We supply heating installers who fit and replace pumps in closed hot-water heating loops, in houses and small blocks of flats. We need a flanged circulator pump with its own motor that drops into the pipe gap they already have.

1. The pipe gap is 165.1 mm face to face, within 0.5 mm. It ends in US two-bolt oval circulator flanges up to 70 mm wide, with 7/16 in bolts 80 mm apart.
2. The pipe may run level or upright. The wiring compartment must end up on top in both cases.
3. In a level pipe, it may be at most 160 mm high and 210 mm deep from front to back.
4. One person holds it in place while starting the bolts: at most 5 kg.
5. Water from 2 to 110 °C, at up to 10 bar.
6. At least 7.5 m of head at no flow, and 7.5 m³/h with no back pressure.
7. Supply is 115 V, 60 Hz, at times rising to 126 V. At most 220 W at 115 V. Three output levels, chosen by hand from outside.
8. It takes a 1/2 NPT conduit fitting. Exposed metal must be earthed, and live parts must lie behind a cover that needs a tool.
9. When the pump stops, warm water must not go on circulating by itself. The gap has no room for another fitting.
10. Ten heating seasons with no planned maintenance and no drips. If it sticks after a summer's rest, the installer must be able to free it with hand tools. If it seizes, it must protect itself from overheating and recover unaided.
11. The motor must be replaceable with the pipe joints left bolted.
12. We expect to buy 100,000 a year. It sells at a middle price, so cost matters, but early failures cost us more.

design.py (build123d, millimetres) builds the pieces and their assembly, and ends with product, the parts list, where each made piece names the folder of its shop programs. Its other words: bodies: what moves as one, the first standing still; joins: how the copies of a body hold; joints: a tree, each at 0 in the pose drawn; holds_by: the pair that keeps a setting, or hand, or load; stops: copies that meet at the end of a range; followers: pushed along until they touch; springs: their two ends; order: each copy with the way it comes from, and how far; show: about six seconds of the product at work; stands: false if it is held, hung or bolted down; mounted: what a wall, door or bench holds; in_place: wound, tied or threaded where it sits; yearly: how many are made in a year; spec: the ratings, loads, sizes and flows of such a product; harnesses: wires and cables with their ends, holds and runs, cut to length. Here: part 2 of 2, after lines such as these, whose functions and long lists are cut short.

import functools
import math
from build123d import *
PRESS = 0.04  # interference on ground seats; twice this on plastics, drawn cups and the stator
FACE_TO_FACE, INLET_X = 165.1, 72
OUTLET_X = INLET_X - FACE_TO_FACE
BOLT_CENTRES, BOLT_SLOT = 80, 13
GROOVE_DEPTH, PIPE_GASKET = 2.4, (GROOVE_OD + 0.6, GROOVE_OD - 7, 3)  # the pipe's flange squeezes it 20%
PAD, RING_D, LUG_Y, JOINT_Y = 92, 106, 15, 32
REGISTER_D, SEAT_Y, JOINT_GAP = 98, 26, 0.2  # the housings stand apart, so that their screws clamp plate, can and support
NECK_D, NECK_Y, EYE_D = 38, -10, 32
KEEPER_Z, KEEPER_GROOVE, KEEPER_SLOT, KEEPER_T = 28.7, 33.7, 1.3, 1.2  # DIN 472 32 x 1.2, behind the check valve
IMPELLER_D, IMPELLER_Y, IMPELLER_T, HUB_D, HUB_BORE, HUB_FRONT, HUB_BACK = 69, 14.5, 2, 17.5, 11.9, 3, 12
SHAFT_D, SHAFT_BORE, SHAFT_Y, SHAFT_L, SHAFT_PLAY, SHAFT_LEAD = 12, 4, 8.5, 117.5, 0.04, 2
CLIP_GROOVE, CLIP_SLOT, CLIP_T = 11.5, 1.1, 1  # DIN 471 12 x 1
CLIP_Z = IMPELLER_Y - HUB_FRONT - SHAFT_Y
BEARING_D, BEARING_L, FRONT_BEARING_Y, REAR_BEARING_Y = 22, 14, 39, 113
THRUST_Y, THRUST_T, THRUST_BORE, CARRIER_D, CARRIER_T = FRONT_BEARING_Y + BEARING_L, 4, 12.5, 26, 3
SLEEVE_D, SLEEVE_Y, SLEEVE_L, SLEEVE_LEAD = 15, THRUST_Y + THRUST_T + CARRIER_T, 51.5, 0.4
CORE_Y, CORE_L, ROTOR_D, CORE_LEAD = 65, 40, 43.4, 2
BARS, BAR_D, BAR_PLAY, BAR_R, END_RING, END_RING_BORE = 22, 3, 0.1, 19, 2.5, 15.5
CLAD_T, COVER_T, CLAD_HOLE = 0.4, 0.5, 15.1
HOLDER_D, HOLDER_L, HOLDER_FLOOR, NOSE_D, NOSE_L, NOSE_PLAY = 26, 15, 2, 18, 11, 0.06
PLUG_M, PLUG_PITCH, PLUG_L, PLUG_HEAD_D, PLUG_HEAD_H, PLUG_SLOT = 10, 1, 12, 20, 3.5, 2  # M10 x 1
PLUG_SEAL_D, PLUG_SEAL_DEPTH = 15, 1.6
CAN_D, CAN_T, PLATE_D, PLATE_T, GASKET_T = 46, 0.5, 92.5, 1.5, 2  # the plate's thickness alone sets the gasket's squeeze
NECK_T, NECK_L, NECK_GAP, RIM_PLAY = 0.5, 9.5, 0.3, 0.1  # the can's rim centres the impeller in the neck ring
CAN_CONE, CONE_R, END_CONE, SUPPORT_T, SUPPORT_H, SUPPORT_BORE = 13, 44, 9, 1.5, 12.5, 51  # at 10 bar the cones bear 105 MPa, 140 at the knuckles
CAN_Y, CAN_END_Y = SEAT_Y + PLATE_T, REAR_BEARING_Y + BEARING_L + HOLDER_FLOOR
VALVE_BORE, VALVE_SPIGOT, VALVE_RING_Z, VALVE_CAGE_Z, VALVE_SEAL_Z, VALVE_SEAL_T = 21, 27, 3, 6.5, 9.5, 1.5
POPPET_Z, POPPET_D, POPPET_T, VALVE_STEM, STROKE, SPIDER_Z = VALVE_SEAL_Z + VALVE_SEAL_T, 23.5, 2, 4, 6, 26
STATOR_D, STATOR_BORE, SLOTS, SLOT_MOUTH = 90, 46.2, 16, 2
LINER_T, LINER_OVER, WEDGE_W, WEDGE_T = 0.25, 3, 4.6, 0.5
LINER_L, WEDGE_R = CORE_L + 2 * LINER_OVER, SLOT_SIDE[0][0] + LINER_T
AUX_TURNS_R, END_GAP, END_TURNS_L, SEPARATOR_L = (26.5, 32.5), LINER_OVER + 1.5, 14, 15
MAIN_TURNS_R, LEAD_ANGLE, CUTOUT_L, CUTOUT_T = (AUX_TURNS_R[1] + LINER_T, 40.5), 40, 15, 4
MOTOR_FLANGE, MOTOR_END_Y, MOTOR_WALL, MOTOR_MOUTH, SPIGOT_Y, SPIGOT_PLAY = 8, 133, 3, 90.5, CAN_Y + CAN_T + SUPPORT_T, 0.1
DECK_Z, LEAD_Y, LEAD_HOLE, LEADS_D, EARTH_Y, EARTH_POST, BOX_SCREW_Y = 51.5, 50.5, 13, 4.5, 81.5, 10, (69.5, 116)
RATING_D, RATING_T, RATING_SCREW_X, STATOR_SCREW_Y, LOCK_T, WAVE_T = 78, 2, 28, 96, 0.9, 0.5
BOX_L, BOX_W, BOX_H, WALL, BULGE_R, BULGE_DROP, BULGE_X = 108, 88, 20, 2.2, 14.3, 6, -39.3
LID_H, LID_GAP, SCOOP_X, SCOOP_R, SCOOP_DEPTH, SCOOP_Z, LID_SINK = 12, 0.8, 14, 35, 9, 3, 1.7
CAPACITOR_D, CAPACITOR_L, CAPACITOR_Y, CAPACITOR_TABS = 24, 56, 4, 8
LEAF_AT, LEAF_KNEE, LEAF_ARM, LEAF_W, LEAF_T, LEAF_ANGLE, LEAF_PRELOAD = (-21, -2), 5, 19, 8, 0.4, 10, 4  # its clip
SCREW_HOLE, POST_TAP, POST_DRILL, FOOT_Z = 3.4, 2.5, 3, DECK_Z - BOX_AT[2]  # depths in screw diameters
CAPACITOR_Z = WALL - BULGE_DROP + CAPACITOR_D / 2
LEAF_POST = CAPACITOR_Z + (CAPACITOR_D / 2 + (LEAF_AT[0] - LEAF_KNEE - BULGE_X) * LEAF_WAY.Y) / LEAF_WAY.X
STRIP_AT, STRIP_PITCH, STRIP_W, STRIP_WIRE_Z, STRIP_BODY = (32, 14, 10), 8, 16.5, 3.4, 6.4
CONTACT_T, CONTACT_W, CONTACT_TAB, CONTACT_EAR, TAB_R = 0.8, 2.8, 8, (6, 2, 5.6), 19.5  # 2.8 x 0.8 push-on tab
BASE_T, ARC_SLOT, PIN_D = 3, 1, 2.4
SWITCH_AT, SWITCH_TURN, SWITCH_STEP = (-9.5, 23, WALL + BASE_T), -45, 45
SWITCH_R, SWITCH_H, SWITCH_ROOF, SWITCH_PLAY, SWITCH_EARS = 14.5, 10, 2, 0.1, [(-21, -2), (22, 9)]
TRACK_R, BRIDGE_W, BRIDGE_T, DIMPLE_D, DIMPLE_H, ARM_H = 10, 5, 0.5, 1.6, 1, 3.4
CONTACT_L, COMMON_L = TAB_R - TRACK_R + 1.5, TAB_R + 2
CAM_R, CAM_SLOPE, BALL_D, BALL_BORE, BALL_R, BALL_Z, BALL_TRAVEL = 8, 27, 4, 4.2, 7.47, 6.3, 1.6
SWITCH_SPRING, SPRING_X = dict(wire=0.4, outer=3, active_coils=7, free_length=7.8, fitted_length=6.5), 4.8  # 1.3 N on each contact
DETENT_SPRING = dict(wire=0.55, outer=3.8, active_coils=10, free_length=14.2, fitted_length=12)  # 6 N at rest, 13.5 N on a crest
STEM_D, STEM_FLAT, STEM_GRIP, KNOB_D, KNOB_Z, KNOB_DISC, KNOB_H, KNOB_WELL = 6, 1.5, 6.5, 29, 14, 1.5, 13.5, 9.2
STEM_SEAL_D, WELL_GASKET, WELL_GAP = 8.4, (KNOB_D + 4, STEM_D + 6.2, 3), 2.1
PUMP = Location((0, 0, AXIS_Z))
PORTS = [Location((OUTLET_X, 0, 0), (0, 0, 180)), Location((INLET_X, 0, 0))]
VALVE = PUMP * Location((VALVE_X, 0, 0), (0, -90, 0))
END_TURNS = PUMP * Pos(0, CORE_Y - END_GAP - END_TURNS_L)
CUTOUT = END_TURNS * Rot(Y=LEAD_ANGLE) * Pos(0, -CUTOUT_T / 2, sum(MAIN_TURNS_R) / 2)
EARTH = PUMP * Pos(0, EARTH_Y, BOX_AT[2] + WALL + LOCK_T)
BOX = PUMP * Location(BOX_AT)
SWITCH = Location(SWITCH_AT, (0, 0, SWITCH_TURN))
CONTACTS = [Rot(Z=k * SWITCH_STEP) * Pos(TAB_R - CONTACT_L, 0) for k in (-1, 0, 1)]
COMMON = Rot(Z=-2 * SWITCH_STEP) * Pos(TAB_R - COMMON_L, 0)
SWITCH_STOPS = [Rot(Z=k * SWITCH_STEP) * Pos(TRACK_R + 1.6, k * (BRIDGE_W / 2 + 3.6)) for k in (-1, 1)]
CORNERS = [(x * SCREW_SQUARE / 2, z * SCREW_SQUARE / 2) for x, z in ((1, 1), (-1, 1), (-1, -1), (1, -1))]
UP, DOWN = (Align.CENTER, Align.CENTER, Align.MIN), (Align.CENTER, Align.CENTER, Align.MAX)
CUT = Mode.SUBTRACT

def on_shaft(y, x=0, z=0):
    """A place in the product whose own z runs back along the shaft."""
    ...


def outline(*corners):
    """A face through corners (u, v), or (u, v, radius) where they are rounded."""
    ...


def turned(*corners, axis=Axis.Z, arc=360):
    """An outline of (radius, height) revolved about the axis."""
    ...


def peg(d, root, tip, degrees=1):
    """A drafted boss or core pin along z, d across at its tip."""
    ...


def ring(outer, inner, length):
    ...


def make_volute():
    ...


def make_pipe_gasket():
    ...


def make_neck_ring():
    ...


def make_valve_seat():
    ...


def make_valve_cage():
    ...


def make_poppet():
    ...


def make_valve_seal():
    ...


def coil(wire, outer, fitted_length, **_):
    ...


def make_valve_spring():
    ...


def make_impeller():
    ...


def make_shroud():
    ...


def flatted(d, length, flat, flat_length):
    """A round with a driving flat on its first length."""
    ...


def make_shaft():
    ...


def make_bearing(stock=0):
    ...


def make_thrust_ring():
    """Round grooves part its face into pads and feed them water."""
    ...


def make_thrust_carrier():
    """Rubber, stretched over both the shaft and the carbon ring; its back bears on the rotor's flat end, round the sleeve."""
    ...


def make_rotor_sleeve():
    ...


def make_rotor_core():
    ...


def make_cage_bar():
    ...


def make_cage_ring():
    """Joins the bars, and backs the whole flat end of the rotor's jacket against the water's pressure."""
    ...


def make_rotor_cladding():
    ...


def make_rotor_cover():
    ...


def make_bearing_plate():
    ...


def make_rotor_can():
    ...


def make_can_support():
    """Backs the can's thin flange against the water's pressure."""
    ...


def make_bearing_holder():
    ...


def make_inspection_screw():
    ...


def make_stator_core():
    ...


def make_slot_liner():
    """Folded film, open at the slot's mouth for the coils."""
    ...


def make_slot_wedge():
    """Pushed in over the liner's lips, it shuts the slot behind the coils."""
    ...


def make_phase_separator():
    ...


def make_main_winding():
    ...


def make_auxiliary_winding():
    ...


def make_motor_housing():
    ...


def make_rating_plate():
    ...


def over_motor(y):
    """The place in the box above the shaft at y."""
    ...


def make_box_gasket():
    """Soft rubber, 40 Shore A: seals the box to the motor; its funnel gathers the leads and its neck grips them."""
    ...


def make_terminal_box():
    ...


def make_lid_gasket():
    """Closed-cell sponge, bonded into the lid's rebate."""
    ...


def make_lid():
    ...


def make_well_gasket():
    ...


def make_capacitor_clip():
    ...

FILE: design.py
# ---------------------------------------------------------------- speed switch

def contact_plan(reach, play=0):
    """The outline of a contact, which is pressed into the base."""
    at, length, width = CONTACT_EAR
    with BuildSketch() as plan:
        with Locations((reach / 2, 0)):
            Rectangle(reach + play, CONTACT_W + play)
        with Locations((at, 0)):
            Rectangle(length + play, width + play)
    return plan.sketch


def make_fixed_contact(length=CONTACT_L):
    t, end = CONTACT_T, length + CONTACT_T / 2
    with BuildPart() as contact:
        with BuildSketch(Plane.XZ):
            add(outline((0, -t), (end, -t, 2 * t), (end, CONTACT_TAB), (end - t, CONTACT_TAB), (end - t, 0, t), (0, 0)))
        extrude(amount=CONTACT_W / 2, both=True)
        extrude(contact_plan(length - 2), amount=-t)
    return contact.part


def make_common_contact():
    return make_fixed_contact(COMMON_L)


def make_switch_base():
    """Carries the contacts, 3.9 apart; a slot on each side of a tap keeps the arc off the plastic and breaks the bridge's track."""
    beds = [(COMMON, COMMON_L), *[(place, CONTACT_L) for place in CONTACTS]]
    with BuildPart() as base:
        with BuildSketch():
            Circle(SWITCH_R + 2)
            with PolarLocations(TAB_R - 2, 4, -2 * SWITCH_STEP, 4 * SWITCH_STEP):
                RectangleRounded(8, CONTACT_W + 3.2, 1)
            with Locations(SWITCH_STOPS):
                Circle(PIN_D / 2, mode=CUT)
        extrude(amount=-BASE_T)
        for place, length in beds:
            extrude(place * contact_plan(length + CONTACT_T / 2, -PRESS), amount=-CONTACT_T, mode=CUT)
        with Locations(CONTACTS), Locations((1.5, 0)), GridLocations(1, CONTACT_W + ARC_SLOT - 0.1, 1, 2):
            Box(3.6, ARC_SLOT, BASE_T / 2, align=DOWN, mode=CUT)
    return base.part


def make_contact_bridge():
    top, base = DIMPLE_D / 2, DIMPLE_D / 2 + DIMPLE_H
    with BuildPart() as bridge:
        with BuildSketch(Plane.XY.offset(DIMPLE_H)), Locations((TRACK_R / 2, 0)):
            RectangleRounded(TRACK_R + BRIDGE_W, BRIDGE_W, 1)
        extrude(amount=BRIDGE_T)
        with Locations((0, 0), (TRACK_R, 0)):
            Cone(top, base, DIMPLE_H, align=UP)
            with Locations((0, 0, BRIDGE_T)):
                Cone(top, base, DIMPLE_H, align=UP, mode=CUT)
    return bridge.part


def make_switch_rotor():
    top, roof = KNOB_Z + STEM_GRIP, SWITCH_H - SWITCH_PLAY
    with BuildPart() as rotor:
        with BuildSketch(Plane.XY.offset(SWITCH_PLAY)):  # barrel for the detent, tower for the contact spring
            Rectangle(BALL_D + 3, 2 * CAM_R + 2)
            with Locations((CAM_R / 2, 0)):
                Rectangle(CAM_R + 2, BRIDGE_W + 1)
        extrude(amount=SWITCH_H, taper=0.6)
        add(peg(2 * CAM_R - 0.5, 0, roof - 0.3, 0.6), mode=Mode.INTERSECT)
        with BuildSketch(Plane.XY.offset(SWITCH_PLAY)), Locations((TRACK_R / 2, 0)):
            RectangleRounded(TRACK_R + BRIDGE_W + 3, BRIDGE_W + 3, 2)
        extrude(amount=ARM_H - SWITCH_PLAY, taper=0.6)
        with BuildSketch(Plane.XY.offset(roof)):  # shoulder under the cover's roof
            SlotOverall(STEM_D + 3, STEM_D + 0.5, rotation=90)
        extrude(amount=-1)
        with Locations(Location((0, 0, top), (180, 0, 0))):
            add(flatted(STEM_D + 2 * PRESS, STEM_GRIP, STEM_FLAT, STEM_GRIP))
        add(peg(STEM_D + 2 * PRESS, roof, KNOB_Z, 0.6))
        with BuildSketch(), Locations((TRACK_R / 2, 0)):  # pocket that drives the bridge
            RectangleRounded(TRACK_R + BRIDGE_W + 0.2, BRIDGE_W + 0.2, 1)
        extrude(amount=2, mode=CUT)
        with Locations((SPRING_X, 0)):
            add(peg(SWITCH_SPRING["outer"] + 0.2, 0, DIMPLE_H + BRIDGE_T + SWITCH_SPRING["fitted_length"], 0.6), mode=CUT)
        with Locations((0, 0, BALL_Z)):
            Cylinder(BALL_BORE / 2, 2 * CAM_R, rotation=(90, 0, 0), mode=CUT)
    return rotor.part


def star(grow=1):
    """The detent's cam: from each seat two ramps of even slope rise to a sharp crest, so that the balls rest nowhere between."""
    half = SWITCH_STEP / 2
    ramp = lambda turn: Vector(grow * CAM_R * math.exp(math.radians(half - abs(turn)) * math.tan(math.radians(CAM_SLOPE))), 0)
    with BuildSketch() as cam:
        with BuildLine():
            for seat in range(0, 360, SWITCH_STEP):
                for turns in ((-half, -half / 2, 0), (0, half / 2, half)):
                    ThreePointArc([ramp(turn).rotate(Axis.Z, seat + turn) for turn in turns])
        make_face()
    return cam.sketch


def make_switch_cover():
    with BuildPart() as cover:
        add(peg(2 * CAM_R + 7, SWITCH_H, ARM_H + 0.5))
        with BuildPart(mode=CUT):
            for z, grow in ((ARM_H, 1.006), (SWITCH_H, 0.994)):
                with BuildSketch(Plane.XY.offset(z)):
                    add(star(grow))
            loft()
        with BuildSketch(Plane.XY.offset(SWITCH_H)):
            Circle(SWITCH_R + 2)
            for ear in SWITCH_EARS:
                SlotCenterPoint(Vector(ear) / 2, ear, 7)
            with Locations(SWITCH_EARS):
                Circle(SCREW_HOLE / 2, mode=CUT)
        extrude(amount=SWITCH_ROOF)
        add(turned((SWITCH_R + 0.2, 0), (SWITCH_R + 1.8, 0), (SWITCH_R + 2, SWITCH_H), (SWITCH_R, SWITCH_H)))
        with Locations(SWITCH_STOPS):  # end stops, whose pins are pressed into the base
            add(peg(4, SWITCH_H, 0.3))
            with Locations((0, 0, 0.3)):
                Cylinder(PIN_D / 2 + PRESS, BASE_T, align=DOWN)
        add(peg(STEM_D + 6, SWITCH_H + 1, KNOB_Z - 0.3))
        add(peg(STEM_SEAL_D, KNOB_Z, SWITCH_H + SWITCH_ROOF), mode=CUT)
        add(peg(STEM_D + 0.3, SWITCH_H, KNOB_Z), mode=CUT)
    return cover.part


def make_speed_knob():
    reach = KNOB_D / 2 - 2
    with BuildPart() as knob:
        add([peg(STEM_D + 3.5, KNOB_DISC, tip) for tip in (0, STEM_GRIP + 2)])
        add(peg(KNOB_D, KNOB_DISC, KNOB_DISC + 2))
        with BuildSketch(Plane.XY.offset(KNOB_DISC + 2)):  # grip, pointed toward the ticks
            add(outline((-reach, -2, 1), (reach, -1.1, 0.9), (reach, 1.1, 0.9), (-reach, 2, 1)))
        extrude(amount=KNOB_H - KNOB_DISC - 2, taper=1)
        add(flatted(STEM_D, STEM_GRIP + 0.5, STEM_FLAT, STEM_GRIP + 0.5), mode=CUT)
    return knob.part


def make_switch_spring():
    return coil(**SWITCH_SPRING)


def make_detent_spring():
    return coil(**DETENT_SPRING)


# ---------------------------------------------------------------- bought parts

def cap_screw(d, length):
    with BuildPart() as screw:
        add(turned((0, -length), (d / 2, -length), (d / 2, 0), (d / 2 + 2, 0), (d / 2 + 2, d, 0.5), (0, d)))
        with BuildSketch(Plane.XY.offset(d)):
            RegularPolygon((d - 1) / 2, 6, major_radius=False)
        extrude(amount=-0.55 * d, mode=CUT)
    return screw.part


def set_screw(d, length):
    with BuildPart() as screw:
        add(turned((0, -length), (d / 2 - 0.45, -length), (d / 2, 0.5 - length), (d / 2, 0), (0, 0)))
        with BuildSketch():
            RegularPolygon(d / 4, 6, major_radius=False)
        extrude(amount=-0.6 * d, mode=CUT)
    return screw.part


def pan_screw(d, length, head, height):
    with BuildPart() as screw:
        add(turned((0, -length), (d / 2, -length), (d / 2, 0), (head / 2, 0), (head / 2, height, 0.55 * height), (0, height)))
        with Locations((0, 0, height)), PolarLocations(0, 2, 0, 180):
            Box(0.5 * head, 0.2 * d, 0.6 * height, align=DOWN, mode=CUT)
    return screw.part


def o_ring(bore, cord):
    return Torus((bore + cord) / 2, cord / 2)


def circlip():
    with BuildPart() as clip:
        with BuildSketch():
            with Locations((-0.35, 0)):
                Circle(7.2)
            with Locations((6.8, 0)), GridLocations(1, 6.7, 1, 2):
                Circle(1.6)
                Circle(0.85, mode=CUT)
            Circle(CLIP_GROOVE / 2, mode=CUT)
            with Locations((7, 0)):
                Rectangle(6, 3.3, mode=CUT)
        extrude(amount=CLIP_T)
    return clip.part


def bore_circlip():
    with BuildPart() as clip:
        with BuildSketch():
            Circle(KEEPER_GROOVE / 2)
            with Locations((-0.65, 0)):
                Circle(14.3, mode=CUT)
            with Locations((-12.7, 0)):
                Rectangle(10, 7, mode=CUT)
                with GridLocations(1, 11.6, 1, 2):
                    Circle(2.5)
                    Circle(1.25, mode=CUT)
        extrude(amount=KEEPER_T)
    return clip.part


def capacitor():
    with BuildPart() as can:
        Cylinder(CAPACITOR_D / 2, CAPACITOR_L)
        with Locations((0, 0, CAPACITOR_L / 2)), GridLocations(1, CAPACITOR_TABS, 1, 2):
            Box(CONTACT_W, CONTACT_T, CONTACT_TAB, align=UP)
    return can.part


def earth_post():
    with BuildPart() as post:
        with BuildSketch():
            RegularPolygon(3.5, 6, major_radius=False)
        extrude(amount=EARTH_POST)
        Cylinder(2, EARTH_POST, align=DOWN)
        with Locations((0, 0, EARTH_POST)):
            Cylinder(2, 8, align=DOWN, mode=CUT)
    return post.part


def terminal_strip():
    with BuildPart() as strip:
        Box(3 * STRIP_PITCH - 3, 5, 2.5, align=UP)
        with GridLocations(STRIP_PITCH, 1, 3, 1):
            Box(STRIP_PITCH - 1, STRIP_W, STRIP_BODY, align=UP)
            with GridLocations(1, 8.4, 1, 2):
                Cylinder(3.05, 13, align=UP)
                with Locations((0, 0, STRIP_WIRE_Z)):
                    Cylinder(2.1, 13, align=UP, mode=CUT)
            with Locations((0, 0, STRIP_WIRE_Z)):
                Cylinder(2.2, STRIP_W, rotation=(90, 0, 0), mode=CUT)
        with GridLocations(STRIP_PITCH, 1, 2, 1):
            Hole(1.35)
    return strip.part


def terminal():
    """One pole of the strip: a brass tube with two clamp screws."""
    with BuildPart() as pole:
        Cylinder(2.2, STRIP_W - 4, rotation=(90, 0, 0))
        with GridLocations(1, 8.4, 1, 2):
            add(turned((0, 0), (1.25, 0), (1.25, 6.4), (2, 6.4), (2, 8), (0, 8)))
            with Locations((0, 0, 8)):
                Box(5, 0.8, 1.8, mode=CUT)
        Cylinder(1.4, STRIP_W, rotation=(90, 0, 0), mode=CUT)
    return pole.part


if __name__ == "__main__":
    DIAL = BOX * SWITCH
    bearing, liner, contact, pipe_gasket, pole = make_bearing(), make_slot_liner(), make_fixed_contact(), make_pipe_gasket(), terminal()
    housing_screw, box_screw, rating_screw = cap_screw(6, 16), pan_screw(4, 10, 8, 3.1), pan_screw(3, 5, 5.6, 2.4)
    post_screw, strip_screw = pan_screw(3, 8, 5.6, 2.4), pan_screw(2.5, 12, 5, 2.1)
    bar, cage_ring, wedge, separator, ball = make_cage_bar(), make_cage_ring(), make_slot_wedge(), make_phase_separator(), Sphere(BALL_D / 2)
    slots = [Rot(Z=(k + 0.5) * 360 / SLOTS) for k in range(SLOTS)]
    lock_washer, wave_washer = ring(7.6, 4.1, LOCK_T), ring(9, 4.3, WAVE_T)  # drawn pressed flat
    assembly = Compound(children=[
        PUMP * make_volute(),  # Volute-1
        *[PUMP * port * Location((-GROOVE_DEPTH, 0, 0), (0, 90, 0)) * pipe_gasket for port in PORTS],  # Pipe gasket
        on_shaft(NECK_Y + NECK_T / 2) * make_neck_ring(),  # Neck ring-1
        on_shaft(SEAT_Y + PLATE_T / 2) * o_ring(REGISTER_D - 2 * GASKET_T, GASKET_T),  # Housing gasket-1
        VALVE * make_valve_seat(),  # Valve seat-1
        VALVE * Pos(0, 0, (VALVE_RING_Z + VALVE_CAGE_Z) / 2) * o_ring(28, 2.5),  # Valve O-ring-1
        VALVE * Pos(0, 0, VALVE_SEAL_Z) * make_valve_seal(),  # Valve seal-1
        VALVE * Pos(0, 0, POPPET_Z) * make_poppet(),  # Poppet-1
        VALVE * Pos(0, 0, POPPET_Z + POPPET_T) * make_valve_spring(),  # Valve spring-1
        VALVE * make_valve_cage(),  # Valve cage-1
        VALVE * Pos(0, 0, KEEPER_Z) * bore_circlip(),  # Valve circlip-1
        on_shaft(IMPELLER_Y) * make_impeller(),  # Impeller-1
        on_shaft(IMPELLER_Y) * make_shroud(),  # Shroud-1
        on_shaft(SHAFT_Y + CLIP_Z - CLIP_T) * circlip(),  # Circlip-1
        on_shaft(SHAFT_Y) * make_shaft(),  # Shaft-1
        on_shaft(THRUST_Y) * make_thrust_ring(),  # Thrust ring-1
        on_shaft(THRUST_Y + THRUST_T) * make_thrust_carrier(),  # Thrust carrier-1
        on_shaft(SLEEVE_Y) * make_rotor_sleeve(),  # Rotor sleeve-1
        on_shaft(CORE_Y) * make_rotor_core(),  # Rotor core-1
        *[on_shaft(CORE_Y - END_RING) * place * bar for place in PolarLocations(BAR_R, BARS)],  # Cage bar
        *[on_shaft(y) * cage_ring for y in (CORE_Y - END_RING, CORE_Y + CORE_L)],  # Cage ring
        on_shaft(CORE_Y - END_RING - CLAD_T / 2) * make_rotor_cladding(),  # Rotor cladding-1
        on_shaft(CORE_Y + CORE_L + END_RING) * make_rotor_cover(),  # Rotor cover-1
        on_shaft(SEAT_Y + PLATE_T / 2) * make_bearing_plate(),  # Bearing plate-1
        on_shaft(FRONT_BEARING_Y) * bearing,  # Bearing-1
        on_shaft(REAR_BEARING_Y + BEARING_L) * Rot(X=180) * bearing,  # Bearing-2
        on_shaft(CAN_Y + CAN_T / 2) * make_rotor_can(),  # Rotor can-1
        on_shaft(SPIGOT_Y - SUPPORT_T / 2) * make_can_support(),  # Can support-1
        on_shaft(CAN_END_Y) * make_bearing_holder(),  # Bearing holder-1
        on_shaft(CAN_END_Y + NOSE_L - PLUG_SEAL_DEPTH / 2) * o_ring(10, 2),  # Screw O-ring-1
        on_shaft(CAN_END_Y + NOSE_L) * make_inspection_screw(),  # Inspection screw-1
        on_shaft(CORE_Y) * make_stator_core(),  # Stator core-1
        *[on_shaft(CORE_Y - LINER_OVER) * slot * liner for slot in slots],  # Slot liner
        *[on_shaft(CORE_Y + CORE_L / 2) * slot * Plane.YZ.offset(WEDGE_R).location * wedge for slot in slots],  # Slot wedge
        *[on_shaft(y) * separator for y in (CORE_Y - END_GAP - END_TURNS_L, CORE_Y + CORE_L + END_GAP + END_TURNS_L - SEPARATOR_L)],  # Phase separator
        on_shaft(CORE_Y + CORE_L / 2) * make_main_winding(),  # Main winding-1
        on_shaft(CORE_Y + CORE_L / 2) * make_auxiliary_winding(),  # Auxiliary winding-1
        CUTOUT * Box(CUTOUT_L, CUTOUT_T, 7),  # Thermal switch-1
        PUMP * make_motor_housing(),  # Motor housing-1
        on_shaft(MOTOR_END_Y) * make_rating_plate(),  # Rating plate-1
        *[on_shaft(MOTOR_END_Y + RATING_T, x) * rating_screw for x in (-RATING_SCREW_X, RATING_SCREW_X)],  # Rating screw
        PUMP * Pos(0, STATOR_SCREW_Y, STATOR_D / 2 + PRESS + 6) * set_screw(4, 6),  # Stator screw-1
        *[on_shaft(JOINT_Y + MOTOR_FLANGE, x, z) * housing_screw for x, z in CORNERS],  # Housing screw
        PUMP * Pos(0, LEAD_Y, DECK_Z) * make_box_gasket(),  # Box gasket-1
        EARTH * earth_post(),  # Earth post-1
        *[EARTH * Pos(0, 0, z) * lock_washer for z in (-LOCK_T, EARTH_POST)],  # Lock washer
        EARTH * Pos(0, 0, EARTH_POST + LOCK_T) * pan_screw(4, 6, 8, 3.1),  # Earth screw-1
        BOX * make_terminal_box(),  # Terminal box-1
        *[BOX * Pos(*over_motor(y), WALL) * wave_washer for y in BOX_SCREW_Y],  # Wave washer
        *[BOX * Pos(*over_motor(y), WALL + WAVE_T) * box_screw for y in BOX_SCREW_Y],  # Box screw
        BOX * Location((BULGE_X, CAPACITOR_Y, CAPACITOR_Z), (90, 0, 0)) * capacitor(),  # Capacitor-1
        BOX * Pos(*LEAF_AT, LEAF_POST) * make_capacitor_clip(),  # Capacitor clip-1
        BOX * Pos(*LEAF_AT, LEAF_POST + LEAF_T) * pan_screw(3, 6, 5.6, 2.4),  # Clip screw-1
        BOX * Pos(STRIP_AT) * terminal_strip(),  # Terminal strip-1
        *[BOX * Pos(STRIP_AT) * Pos(k * STRIP_PITCH, 0, STRIP_WIRE_Z) * pole for k in (-1, 0, 1)],  # Terminal
        *[BOX * Pos(STRIP_AT) * Pos(k * STRIP_PITCH / 2, 0, STRIP_BODY) * strip_screw for k in (-1, 1)],  # Strip screw
        *[DIAL * place * contact for place in CONTACTS],  # Fixed contact
        DIAL * COMMON * make_common_contact(),  # Common contact-1
        DIAL * make_switch_base(),  # Switch base-1
        DIAL * make_contact_bridge(),  # Contact bridge-1
        DIAL * make_switch_rotor(),  # Switch rotor-1
        DIAL * Pos(SPRING_X, 0, DIMPLE_H + BRIDGE_T) * make_switch_spring(),  # Switch spring-1
        DIAL * Location((0, DETENT_SPRING["fitted_length"] / 2, BALL_Z), (90, 0, 0)) * make_detent_spring(),  # Detent spring-1
        *[DIAL * Pos(0, side * BALL_R, BALL_Z) * ball for side in (1, -1)],  # Detent ball
        DIAL * make_switch_cover(),  # Switch cover-1
        *[DIAL * Pos(*ear, SWITCH_H + SWITCH_ROOF) * post_screw for ear in SWITCH_EARS],  # Switch screw
        DIAL * Pos(0, 0, SWITCH_H + SWITCH_ROOF + 0.75) * o_ring(STEM_D, 1.5),  # Stem O-ring-1
        DIAL * Pos(0, 0, SWITCH_H + SWITCH_ROOF) * make_well_gasket(),  # Well gasket-1
        DIAL * Pos(0, 0, KNOB_Z) * make_speed_knob(),  # Speed knob-1
        BOX * Pos(0, 0, BOX_H) * make_lid_gasket(),  # Lid gasket-1
        BOX * Pos(0, 0, BOX_H + LID_GAP) * make_lid(),  # Lid-1
        BOX * Pos(0, 0, BOX_H + LID_GAP + LID_H - LID_SINK) * pan_screw(5, 20, 9.5, 3.7),  # Lid screw-1
    ])


# ---------------------------------------------------------------- product

def at(frame, x=0, y=0, z=0):
    return [round(v, 3) for v in (frame * Pos(x, y, z)).position]


def copies(name, count):
    return [f"{name}-{k + 1}" for k in range(count)]


def put(names, way=None, travel=0):
    return {"put": [names] if isinstance(names, str) else names, **({"from": way, "travel": travel} if way else {})}


FRONT, BACK, ABOVE, BELOW, LEFT, RIGHT = [0, -1, 0], [0, 1, 0], [0, 0, 1], [0, 0, -1], [-1, 0, 0], [1, 0, 0]
RED, BLACK = "#d9383a", "black plastic"
STAINLESS, RUBBER, NYLON = ("stainless steel 304", "stainless steel"), ("rubber EPDM", "black rubber"), "PA6-GF30 V0"
SULPHONE = ("PPSU", "#b9a27a plastic")
COMPOSITE = ("PPS-GF40", "#b9a27a plastic")
COPPER, FILM, CONTACT = ("copper ETP", "copper"), ("polyester film", "white plastic"), ("brass C260", "silver")
FERRITIC = ("stainless steel 430", "stainless steel")  # grows little more than alumina, so its fits hold at 110 C
MADE = {
    "Volute": ("cast iron GJS-400-15", f"{RED} paint"), "Pipe gasket": RUBBER, "Neck ring": STAINLESS,  # ductile iron: the volute's ears bend before they break
    "Valve seat": SULPHONE, "Valve cage": SULPHONE, "Poppet": SULPHONE, "Valve seal": RUBBER, "Valve spring": STAINLESS,
    "Impeller": COMPOSITE, "Shroud": COMPOSITE, "Shaft": ("ceramic Al2O3", "white ceramic"), "Bearing": ("ceramic Al2O3", "white ceramic"),
    "Thrust ring": ("graphite", "graphite"), "Thrust carrier": RUBBER, "Rotor sleeve": FERRITIC,
    "Rotor core": ("electrical steel M400-50A", "steel"), "Cage bar": COPPER, "Cage ring": COPPER,
    "Rotor cladding": STAINLESS, "Rotor cover": STAINLESS, "Bearing plate": STAINLESS, "Rotor can": STAINLESS,
    "Can support": STAINLESS, "Bearing holder": FERRITIC, "Inspection screw": STAINLESS,
    "Stator core": ("electrical steel M400-50A", "steel"),
    "Slot liner": FILM, "Slot wedge": FILM, "Phase separator": FILM,  # the class F laminate of film between polyester fleeces
    "Main winding": ("copper winding", "copper"), "Auxiliary winding": ("copper winding", "copper"),
    "Motor housing": ("aluminium A380", f"{RED} paint"), "Rating plate": ("PA6-GF30", BLACK),
    "Box gasket": RUBBER, "Terminal box": ("aluminium A380", f"{RED} paint"), "Lid": (NYLON, BLACK),
    "Lid gasket": ("foam", "black rubber"), "Well gasket": ("foam", "black rubber"),
    "Capacitor clip": ("stainless spring steel 301", "stainless steel"),
    "Fixed contact": CONTACT, "Common contact": CONTACT, "Contact bridge": CONTACT, "Switch base": ("melamine", "white plastic"),
    "Switch spring": ("spring steel", "steel"), "Detent spring": ("spring steel", "steel"),
    "Switch rotor": (NYLON, BLACK), "Switch cover": (NYLON, BLACK), "Speed knob": (NYLON, BLACK),
}
STRIP = "supply terminals L N PE, screw clamps at 8 mm pitch, 450 V 24 A"
PIECES = {name: {"folder": name.lower().replace(" ", "_"), "material": material, "finish": finish} for name, (material, finish) in MADE.items()}
PIECES["Capacitor clip"]["flexible"] = True
PIECES["Inspection screw"]["threads"] = [{"male": True, "d": PLUG_M, "pitch": PLUG_PITCH, "from": [0, 0, -PLUG_PITCH], "to": [0, 0, -PLUG_L]}]
PIECES["Bearing holder"]["threads"] = [
    {"male": False, "d": PLUG_M, "pitch": PLUG_PITCH, "from": [0, 0, NOSE_L - PLUG_SEAL_DEPTH], "to": [0, 0, -HOLDER_FLOOR]}]

TABS = {"common": "Common contact-1", "low": "Fixed contact-1", "medium": "Fixed contact-2", "high": "Fixed contact-3"}
DETENTS = [("detent", "ball", "Detent ball-1", 1), ("second detent", "second ball", "Detent ball-2", -1)]


def leads(copy, place, out, row):
    return {"on": copy, "by": "lead", "at": place, "out": out, "row": row, "pitch": 1.6}


def clamp(pole):
    return {"on": f"Terminal-{pole}", "by": "ferrule", "out": BACK,
            "at": at(BOX * Pos(STRIP_AT), (pole - 2) * STRIP_PITCH, STRIP_W / 2 - 2, STRIP_WIRE_Z)}


# The pump is wired in through conduit: the branch circuit's breaker is its fuse, and the thermal switch guards the windings.
MOTOR_LEADS = {  # the high tab takes a double crimp, and neutral a twin ferrule
    "name": "Motor leads", "after": "Earth screw-1",  # plugged on then; they are joined to the coils before the stator goes in
    "ends": {
        "main": leads("Main winding-1", at(PUMP, 0, LEAD_Y, MAIN_TURNS_R[1]), ABOVE, RIGHT),
        "aux": leads("Auxiliary winding-1", at(END_TURNS, z=sum(AUX_TURNS_R) / 2), FRONT, RIGHT),
        "cutout": leads("Thermal switch-1", at(CUTOUT, -CUTOUT_L / 2), at(Rot(Y=LEAD_ANGLE), -1), BACK),
        "capacitor": {"on": "Capacitor-1", "by": "flag 2.8", "at": at(BOX, BULGE_X, CAPACITOR_Y - CAPACITOR_L / 2 - 5, CAPACITOR_Z),
                      "out": RIGHT, "row": ABOVE, "pitch": CAPACITOR_TABS},
        **{tab: {"on": copy, "by": "spade 2.8", "at": at(BOX * SWITCH * Rot(Z=(k - 2) * SWITCH_STEP), TAB_R, 0, 2), "out": ABOVE}
           for k, (tab, copy) in enumerate(TABS.items())},
        "neutral": clamp(2), "line": clamp(3)},
    "holds": {"stator": {"at": at(PUMP, 0, LEAD_Y, STATOR_D / 2), "along": ABOVE},
              "grommet": {"by": "Box gasket-1", "at": at(BOX, *over_motor(LEAD_Y), 1.5), "along": ABOVE},
              "front": {"at": at(BOX, 13, -13, 22), "along": BACK}, "rear": {"at": at(BOX, 15, 11, 24.5), "along": BACK}},
    "runs": [["main", 4.5, "stator"], ["aux", 23, at(END_TURNS, 0, -5, 36), at(END_TURNS, 0, -1, 41.5), "stator"],
             ["cutout", 25, at(END_TURNS, 7, -2, 38.5), at(END_TURNS, 2.5, 1, 42), "stator"], ["stator", 10, "grommet"],
             {"via": ["grommet", 29, "front"], "cover": "sleeve"}, {"via": ["front", 25, "rear"], "cover": "sleeve"},
             {"via": ["grommet", 60, at(BOX, 0, -31, 14), "capacitor"], "cover": "sleeve"},
             ["front", 43, at(BOX, 9, 3, 25), at(BOX, -3, 7, 26), "low"], ["front", 28, "medium"], ["rear", 17, "high"],
             ["grommet", 75, at(BOX, 4, -22, 20), at(BOX, -13, -8, 26), at(BOX, -20, 5, 27), "common"],
             ["rear", 41, at(BOX, 25, 32, 21), "neutral"], ["rear", 55, at(BOX, 29, 35, 22), "line"]],
    "wires": [["L", "line.1", "cutout.1", "AWG20 PTFE black", 1.8], ["SWITCHED", "cutout.2", "common.1", "AWG20 PTFE black", 1.8],
              ["LOW", "low.1", "main.1", "AWG20 PTFE red", 1.3], ["MEDIUM", "medium.1", "main.2", "AWG20 PTFE blue", 1.5],
              ["HIGH", "high.1", "main.3", "AWG20 PTFE orange", 1.5], ["HIGH", "high.1", "aux.1", "AWG20 PTFE orange", 1.25],
              ["CAP", "aux.2", "capacitor.1", "AWG20 PTFE brown", 1.25], ["N", "capacitor.2", "neutral.1", "AWG20 PTFE white", 1.25],
              ["N", "main.4", "neutral.1", "AWG20 PTFE white", 1.5]]}
EARTH_LEAD = {
    "name": "Earth lead", "after": "Earth screw-1",  # its ring goes on first, and lifts washer and screw by its 0.8 mm
    "ends": {"earth": clamp(1), "post": {"on": "Earth post-1", "by": "ring M4", "at": at(EARTH, z=EARTH_POST), "out": at(Rot(Z=68), 1), "row": ABOVE}},
    "runs": [["post", 38, at(BOX, 17.5, 22, 12), at(BOX, 18.5, 32, 12), "earth"]],
    "wires": [["PE", "earth.1", "post.1", "AWG18 PTFE green-yellow"]]}

product = {
    "name": "Three-speed flanged circulator pump",
    "yearly": 100000,
    "pieces": PIECES | {
        "Valve O-ring": {"bought": "ORING 28x2.5", "material": "rubber EPDM"},
        "Screw O-ring": {"bought": "ORING 10x2", "material": "rubber EPDM"},
        "Housing gasket": {"bought": "ORING 94x2", "material": "rubber EPDM"}, "Stem O-ring": {"bought": "ORING 6x1.5", "material": "rubber EPDM"},
        "Valve circlip": {"bought": "stainless bore circlip DIN 472 32 x 1.2, groove 33.7 x 1.3", "material": "stainless spring steel 301",
                          "finish": "stainless steel", "grams": 2.3},
        "Circlip": {"bought": "stainless shaft circlip DIN 471 12 x 1", "material": "stainless spring steel 301", "finish": "stainless steel", "grams": 0.5},
        "Thermal switch": {"bought": "bimetal winding protector, thermal cut-out 150 C, 250 V 6.3 A", "material": "PPS", "finish": "white plastic", "grams": 1},
        "Capacitor": {"bought": "motor run capacitor 20 uF 180 V, 100 C (class 25/100/21), 24 x 56, 2.8 tabs", "material": "PP", "finish": "white plastic", "grams": 32},
        "Terminal strip": {"bought": STRIP, "material": "PA6", "finish": "white plastic", "grams": 2.6},
        "Terminal": {"bought": STRIP, "material": "brass", "finish": "brass", "grams": 1.3},
        "Earth post": {"bought": "brass earth stud M4, hexagon pillar 10 high", "material": "brass", "finish": "brass", "grams": 3.6,
                       "threads": [{"male": True, "d": 4, "pitch": 0.7, "from": [0, 0, 0], "to": [0, 0, -EARTH_POST]},
                                   {"male": False, "d": 4, "pitch": 0.7, "from": [0, 0, EARTH_POST], "to": [0, 0, EARTH_POST - 8]}]},
        "Housing screw": {"bought": "ISO4762 M6x16"}, "Box screw": {"bought": "ISO7045 M4x10"}, "Earth screw": {"bought": "ISO7045 M4x6"},
        "Lid screw": {"bought": "ISO7045 M5x20"}, "Wave washer": {"bought": "DIN137 M4"},
        "Rating screw": {"bought": "ISO7045 M3x5"}, "Stator screw": {"bought": "ISO4026 M4x6"},  # both with thread locker
        "Detent ball": {"bought": "BALL 4", "material": "stainless steel 420", "finish": "stainless steel"},
        "Lock washer": {"bought": "spring lock washer M4, DIN 127 B, 4.1 x 7.6 x 0.9", "material": "zinc steel", "finish": "zinc steel", "grams": 0.2},
        "Clip screw": {"bought": "ISO7045 M3x6"}, "Switch screw": {"bought": "ISO7045 M3x8"}, "Strip screw": {"bought": "ISO7045 M2.5x12"},
    },
    "bodies": {
        "frame": ["Volute-1"],
        "rotor": ["Shaft-1", "Impeller-1", "Shroud-1", "Circlip-1", "Thrust ring-1", "Thrust carrier-1", "Rotor sleeve-1",
                  "Rotor core-1", *copies("Cage bar", BARS), *copies("Cage ring", 2), "Rotor cladding-1", "Rotor cover-1"],
        "poppet": ["Poppet-1"],
        "dial": ["Switch rotor-1", "Speed knob-1", "Contact bridge-1", "Switch spring-1", "Detent spring-1"],
        **{body: [ball] for _, body, ball, _ in DETENTS},
    },
    "joins": [
        ["Neck ring-1", "Volute-1", "press"], *[[name, "Volute-1", "press"] for name in copies("Pipe gasket", 2)],
        ["Valve O-ring-1", "Volute-1", "press"], ["Valve O-ring-1", "Valve seat-1", "press"],  # only squeezed between them
        ["Valve cage-1", "Valve seat-1", "weld"], ["Shroud-1", "Impeller-1", "weld"],
        ["Impeller-1", "Shaft-1", "press"],
        *[[bar, end, "braze"] for bar in copies("Cage bar", BARS) for end in copies("Cage ring", 2)],
        ["Rotor sleeve-1", "Rotor core-1", "press"], ["Rotor core-1", "Rotor cladding-1", "press"],
        ["Rotor cladding-1", "Rotor sleeve-1", "weld"], ["Rotor cover-1", "Rotor sleeve-1", "weld"],  # laser seams
        ["Rotor cover-1", "Rotor cladding-1", "weld"], ["Bearing holder-1", "Rotor can-1", "weld"],
        ["Shaft-1", "Rotor sleeve-1", "press"],  # the finished rotor, honed and at 320 C, drops on to a stop and shrinks
        ["Thrust carrier-1", "Shaft-1", "press"], ["Thrust ring-1", "Thrust carrier-1", "press"], ["Circlip-1", "Shaft-1", "snap"],
        ["Valve circlip-1", "Volute-1", "snap"],
        ["Bearing-1", "Bearing plate-1", "press"], ["Bearing-2", "Bearing holder-1", "press"], ["Bearing plate-1", "Rotor can-1", "press"],
        ["Stator core-1", "Motor housing-1", "press"],  # shrunk in, and held by the set screw when the housing is hot
        *[[name, "Stator core-1", "glue"] for name in copies("Slot liner", SLOTS)],  # the wound stator is laced and varnished
        *[[wedge, liner, "glue"] for wedge, liner in zip(copies("Slot wedge", SLOTS), copies("Slot liner", SLOTS))],
        *[[name, "Main winding-1", "glue"] for name in copies("Phase separator", 2)],
        ["Main winding-1", "Slot liner-3", "glue"], ["Auxiliary winding-1", "Slot liner-1", "glue"], ["Thermal switch-1", "Main winding-1", "glue"],
        ["Speed knob-1", "Switch rotor-1", "press"], ["Switch cover-1", "Switch base-1", "press"],
        *[[name, "Switch base-1", "press"] for name in TABS.values()], ["Lid gasket-1", "Lid-1", "glue"],
    ],
    "joints": [
        {"name": "spin", "type": "hinge", "on": "frame", "moves": "rotor", "at": at(PUMP, y=CORE_Y), "axis": BACK},
        {"name": "valve", "type": "slide", "on": "frame", "moves": "poppet", "at": at(VALVE, z=POPPET_Z), "axis": LEFT,
         "range": [0, STROKE], "holds_by": "load"},  # the flow holds it open against its spring
        {"name": "speed", "type": "hinge", "on": "frame", "moves": "dial", "at": at(BOX * SWITCH, z=SWITCH_H), "axis": ABOVE,
         "range": [-SWITCH_STEP, SWITCH_STEP], "holds_by": ["Detent ball-1", "Switch cover-1"]},
        *[{"name": name, "type": "slide", "on": "dial", "moves": body, "at": at(BOX * SWITCH, 0, side * BALL_R, BALL_Z),
           "axis": at(Rot(Z=SWITCH_TURN), 0, side), "range": [-BALL_TRAVEL, 0]} for name, body, _, side in DETENTS],
    ],
    "stops": [
        {"joint": "valve", "at": 0, "between": ["Poppet-1", "Valve seal-1"]},
        {"joint": "valve", "at": STROKE, "between": ["Poppet-1", "Valve cage-1"]},
        *[{"joint": "speed", "at": end, "between": ["Switch rotor-1", "Switch cover-1"]} for end in (-SWITCH_STEP, SWITCH_STEP)],
    ],
    "followers": [{"joint": name, "between": [ball, "Switch cover-1"], "toward": 1} for name, _, ball, _ in DETENTS],
    "springs": [
        {"copy": "Valve spring-1", "from": ["poppet", at(VALVE, z=POPPET_Z + POPPET_T)], "to": ["frame", at(VALVE, z=SPIDER_Z)]},
        {"copy": "Detent spring-1", "from": ["ball", at(BOX * SWITCH, 0, DETENT_SPRING["fitted_length"] / 2, BALL_Z)],
         "to": ["second ball", at(BOX * SWITCH, 0, -DETENT_SPRING["fitted_length"] / 2, BALL_Z)]},
    ],
    "order": [
        {"group": "stator", "steps": [  # the coils are wound on formers and drawn in through the slots' mouths
            put("Stator core-1"), put(copies("Slot liner", SLOTS), FRONT, 50), put("Main winding-1") | {"in_place": "wound"},
            put("Phase separator-1", FRONT, 20), put("Phase separator-2", BACK, 20), put("Auxiliary winding-1") | {"in_place": "wound"},
            put(copies("Slot wedge", SLOTS), FRONT, 65), put("Thermal switch-1", FRONT, 15)]},
        {"group": "cage", "steps": [
            put("Rotor core-1"), put(copies("Cage bar", BARS), FRONT, 50), put("Cage ring-1", FRONT, 10), put("Cage ring-2", BACK, 10)]},
        {"group": "rotor", "steps": [
            put("@cage"), put("Rotor sleeve-1", BACK, 60), put("Rotor cladding-1", FRONT, 60), put("Rotor cover-1", BACK, 10),
            put("Shaft-1", FRONT, 80), put("Thrust carrier-1", FRONT, 60), put("Thrust ring-1", FRONT, 55)]},
        {"group": "front bearing", "steps": [put("Bearing plate-1"), put("Bearing-1", BACK, 20)]},
        {"group": "impeller", "steps": [put("Impeller-1"), put("Shroud-1", FRONT, 15)]},
        {"group": "rotor unit", "steps": [
            put("Rotor can-1"), put("Bearing holder-1", FRONT, 115), put("Bearing-2", FRONT, 105), put("@rotor", FRONT, 105),
            put("@front bearing", FRONT, 50), put("@impeller", FRONT, 25), put("Circlip-1", FRONT, 20)]},
        {"group": "motor", "steps": [
            put("Motor housing-1"), put("@stator", FRONT, 100), put("Stator screw-1", ABOVE, 15), put("Can support-1", FRONT, 20),
            put("@rotor unit", FRONT, 120), put("Rating plate-1", BACK, 15), put(copies("Rating screw", 2), BACK, 15),
            put("Screw O-ring-1", BACK, 10), put("Inspection screw-1", BACK, 15)]},
        {"group": "check valve", "steps": [
            put("Valve seat-1"), put("Valve O-ring-1", LEFT, 12), put("Valve seal-1", LEFT, 5), put("Poppet-1", LEFT, 8),
            put("Valve spring-1", LEFT, 20), put("Valve cage-1", LEFT, 28)]},
        {"group": "contacts", "steps": [put("Switch base-1"), put(list(TABS.values()), ABOVE, 10)]},
        {"group": "detent", "steps": [  # balls, cam and stem take silicone grease
            put("Switch rotor-1"), put("Detent spring-1", at(Rot(Z=SWITCH_TURN), 0, 1), 20),
            *[put(ball, at(Rot(Z=SWITCH_TURN), 0, side), 8) for _, _, ball, side in DETENTS]]},
        {"group": "switch", "steps": [  # built upside down in its cover, shut by the base and tested
            put("Switch cover-1"), put("@detent", BELOW, 25), put("Switch spring-1", BELOW, 15), put("Contact bridge-1", BELOW, 10),
            put("@contacts", BELOW, 15), put("Stem O-ring-1", ABOVE, 15), put("Well gasket-1", ABOVE, 15), put("Speed knob-1", ABOVE, 15)]},
        {"group": "lid", "steps": [put("Lid-1"), put("Lid gasket-1", BELOW, 20)]},
        put("Volute-1"), put("Neck ring-1", BACK, 50), put("Housing gasket-1", BACK, 20), put("@motor", BACK, 50),
        put(copies("Housing screw", 4), BACK, 120),
        put("Box gasket-1", ABOVE, 15), put("Terminal box-1", ABOVE, 30), put(copies("Wave washer", 2), ABOVE, 40),
        put(copies("Box screw", 2), ABOVE, 40), put("Lock washer-1", ABOVE, 30), put("Earth post-1", ABOVE, 40), put("@switch", ABOVE, 30),

        put(copies("Switch screw", 2), ABOVE, 30), put("Capacitor-1", ABOVE, 35), put("Capacitor clip-1", ABOVE, 15), put("Clip screw-1", ABOVE, 30),
        put(["Terminal strip-1", *copies("Terminal", 3)], ABOVE, 25), put(copies("Strip screw", 2), ABOVE, 30),
        put("Lock washer-2", ABOVE, 30), put("Earth screw-1", ABOVE, 30), put("@lid", ABOVE, 20), put("Lid screw-1", ABOVE, 25),
        put("@check valve", LEFT, 40), put("Valve circlip-1", LEFT, 10), put("Pipe gasket-1", LEFT, 8), put("Pipe gasket-2", RIGHT, 8),
    ],
    "harnesses": [MOTOR_LEADS, EARTH_LEAD],
    "show": [{"move": {"speed": -SWITCH_STEP}, "seconds": 0.6}, {"move": {"spin": 360, "valve": STROKE / 2}, "seconds": 1.5},
             {"move": {"speed": SWITCH_STEP, "spin": 900, "valve": STROKE}, "seconds": 1, "steady": True},
             {"move": {"spin": 2520}, "seconds": 2, "steady": True}, {"move": {"spin": 2880, "valve": 0, "speed": 0}, "seconds": 1}],
    "stands": False, "mounted": ["Volute-1"],  # it hangs in the pipe
    "spec": {
        "volts": 115, "watts": 197, "grams": 5300, "size": [FACE_TO_FACE, None, None],
        "mates": [["Volute-1", f"holes {BOLT_CENTRES}"], ["Terminal box-1", "1/2 NPT"]],
        "loads": [{"in": "Volute-1", "bar": 10}, {"in": "Rotor can-1", "bar": 10}, {"joint": "spin", "newton_metres": 0.35}],
        "flows": [{"of": "water", "bar": 10, "in": at(PUMP, INLET_X - 2), "out": at(PUMP, OUTLET_X + 1.5, 9),
                   "open": {"valve": STROKE}, "shut": {"valve": 0}}],
    },
}
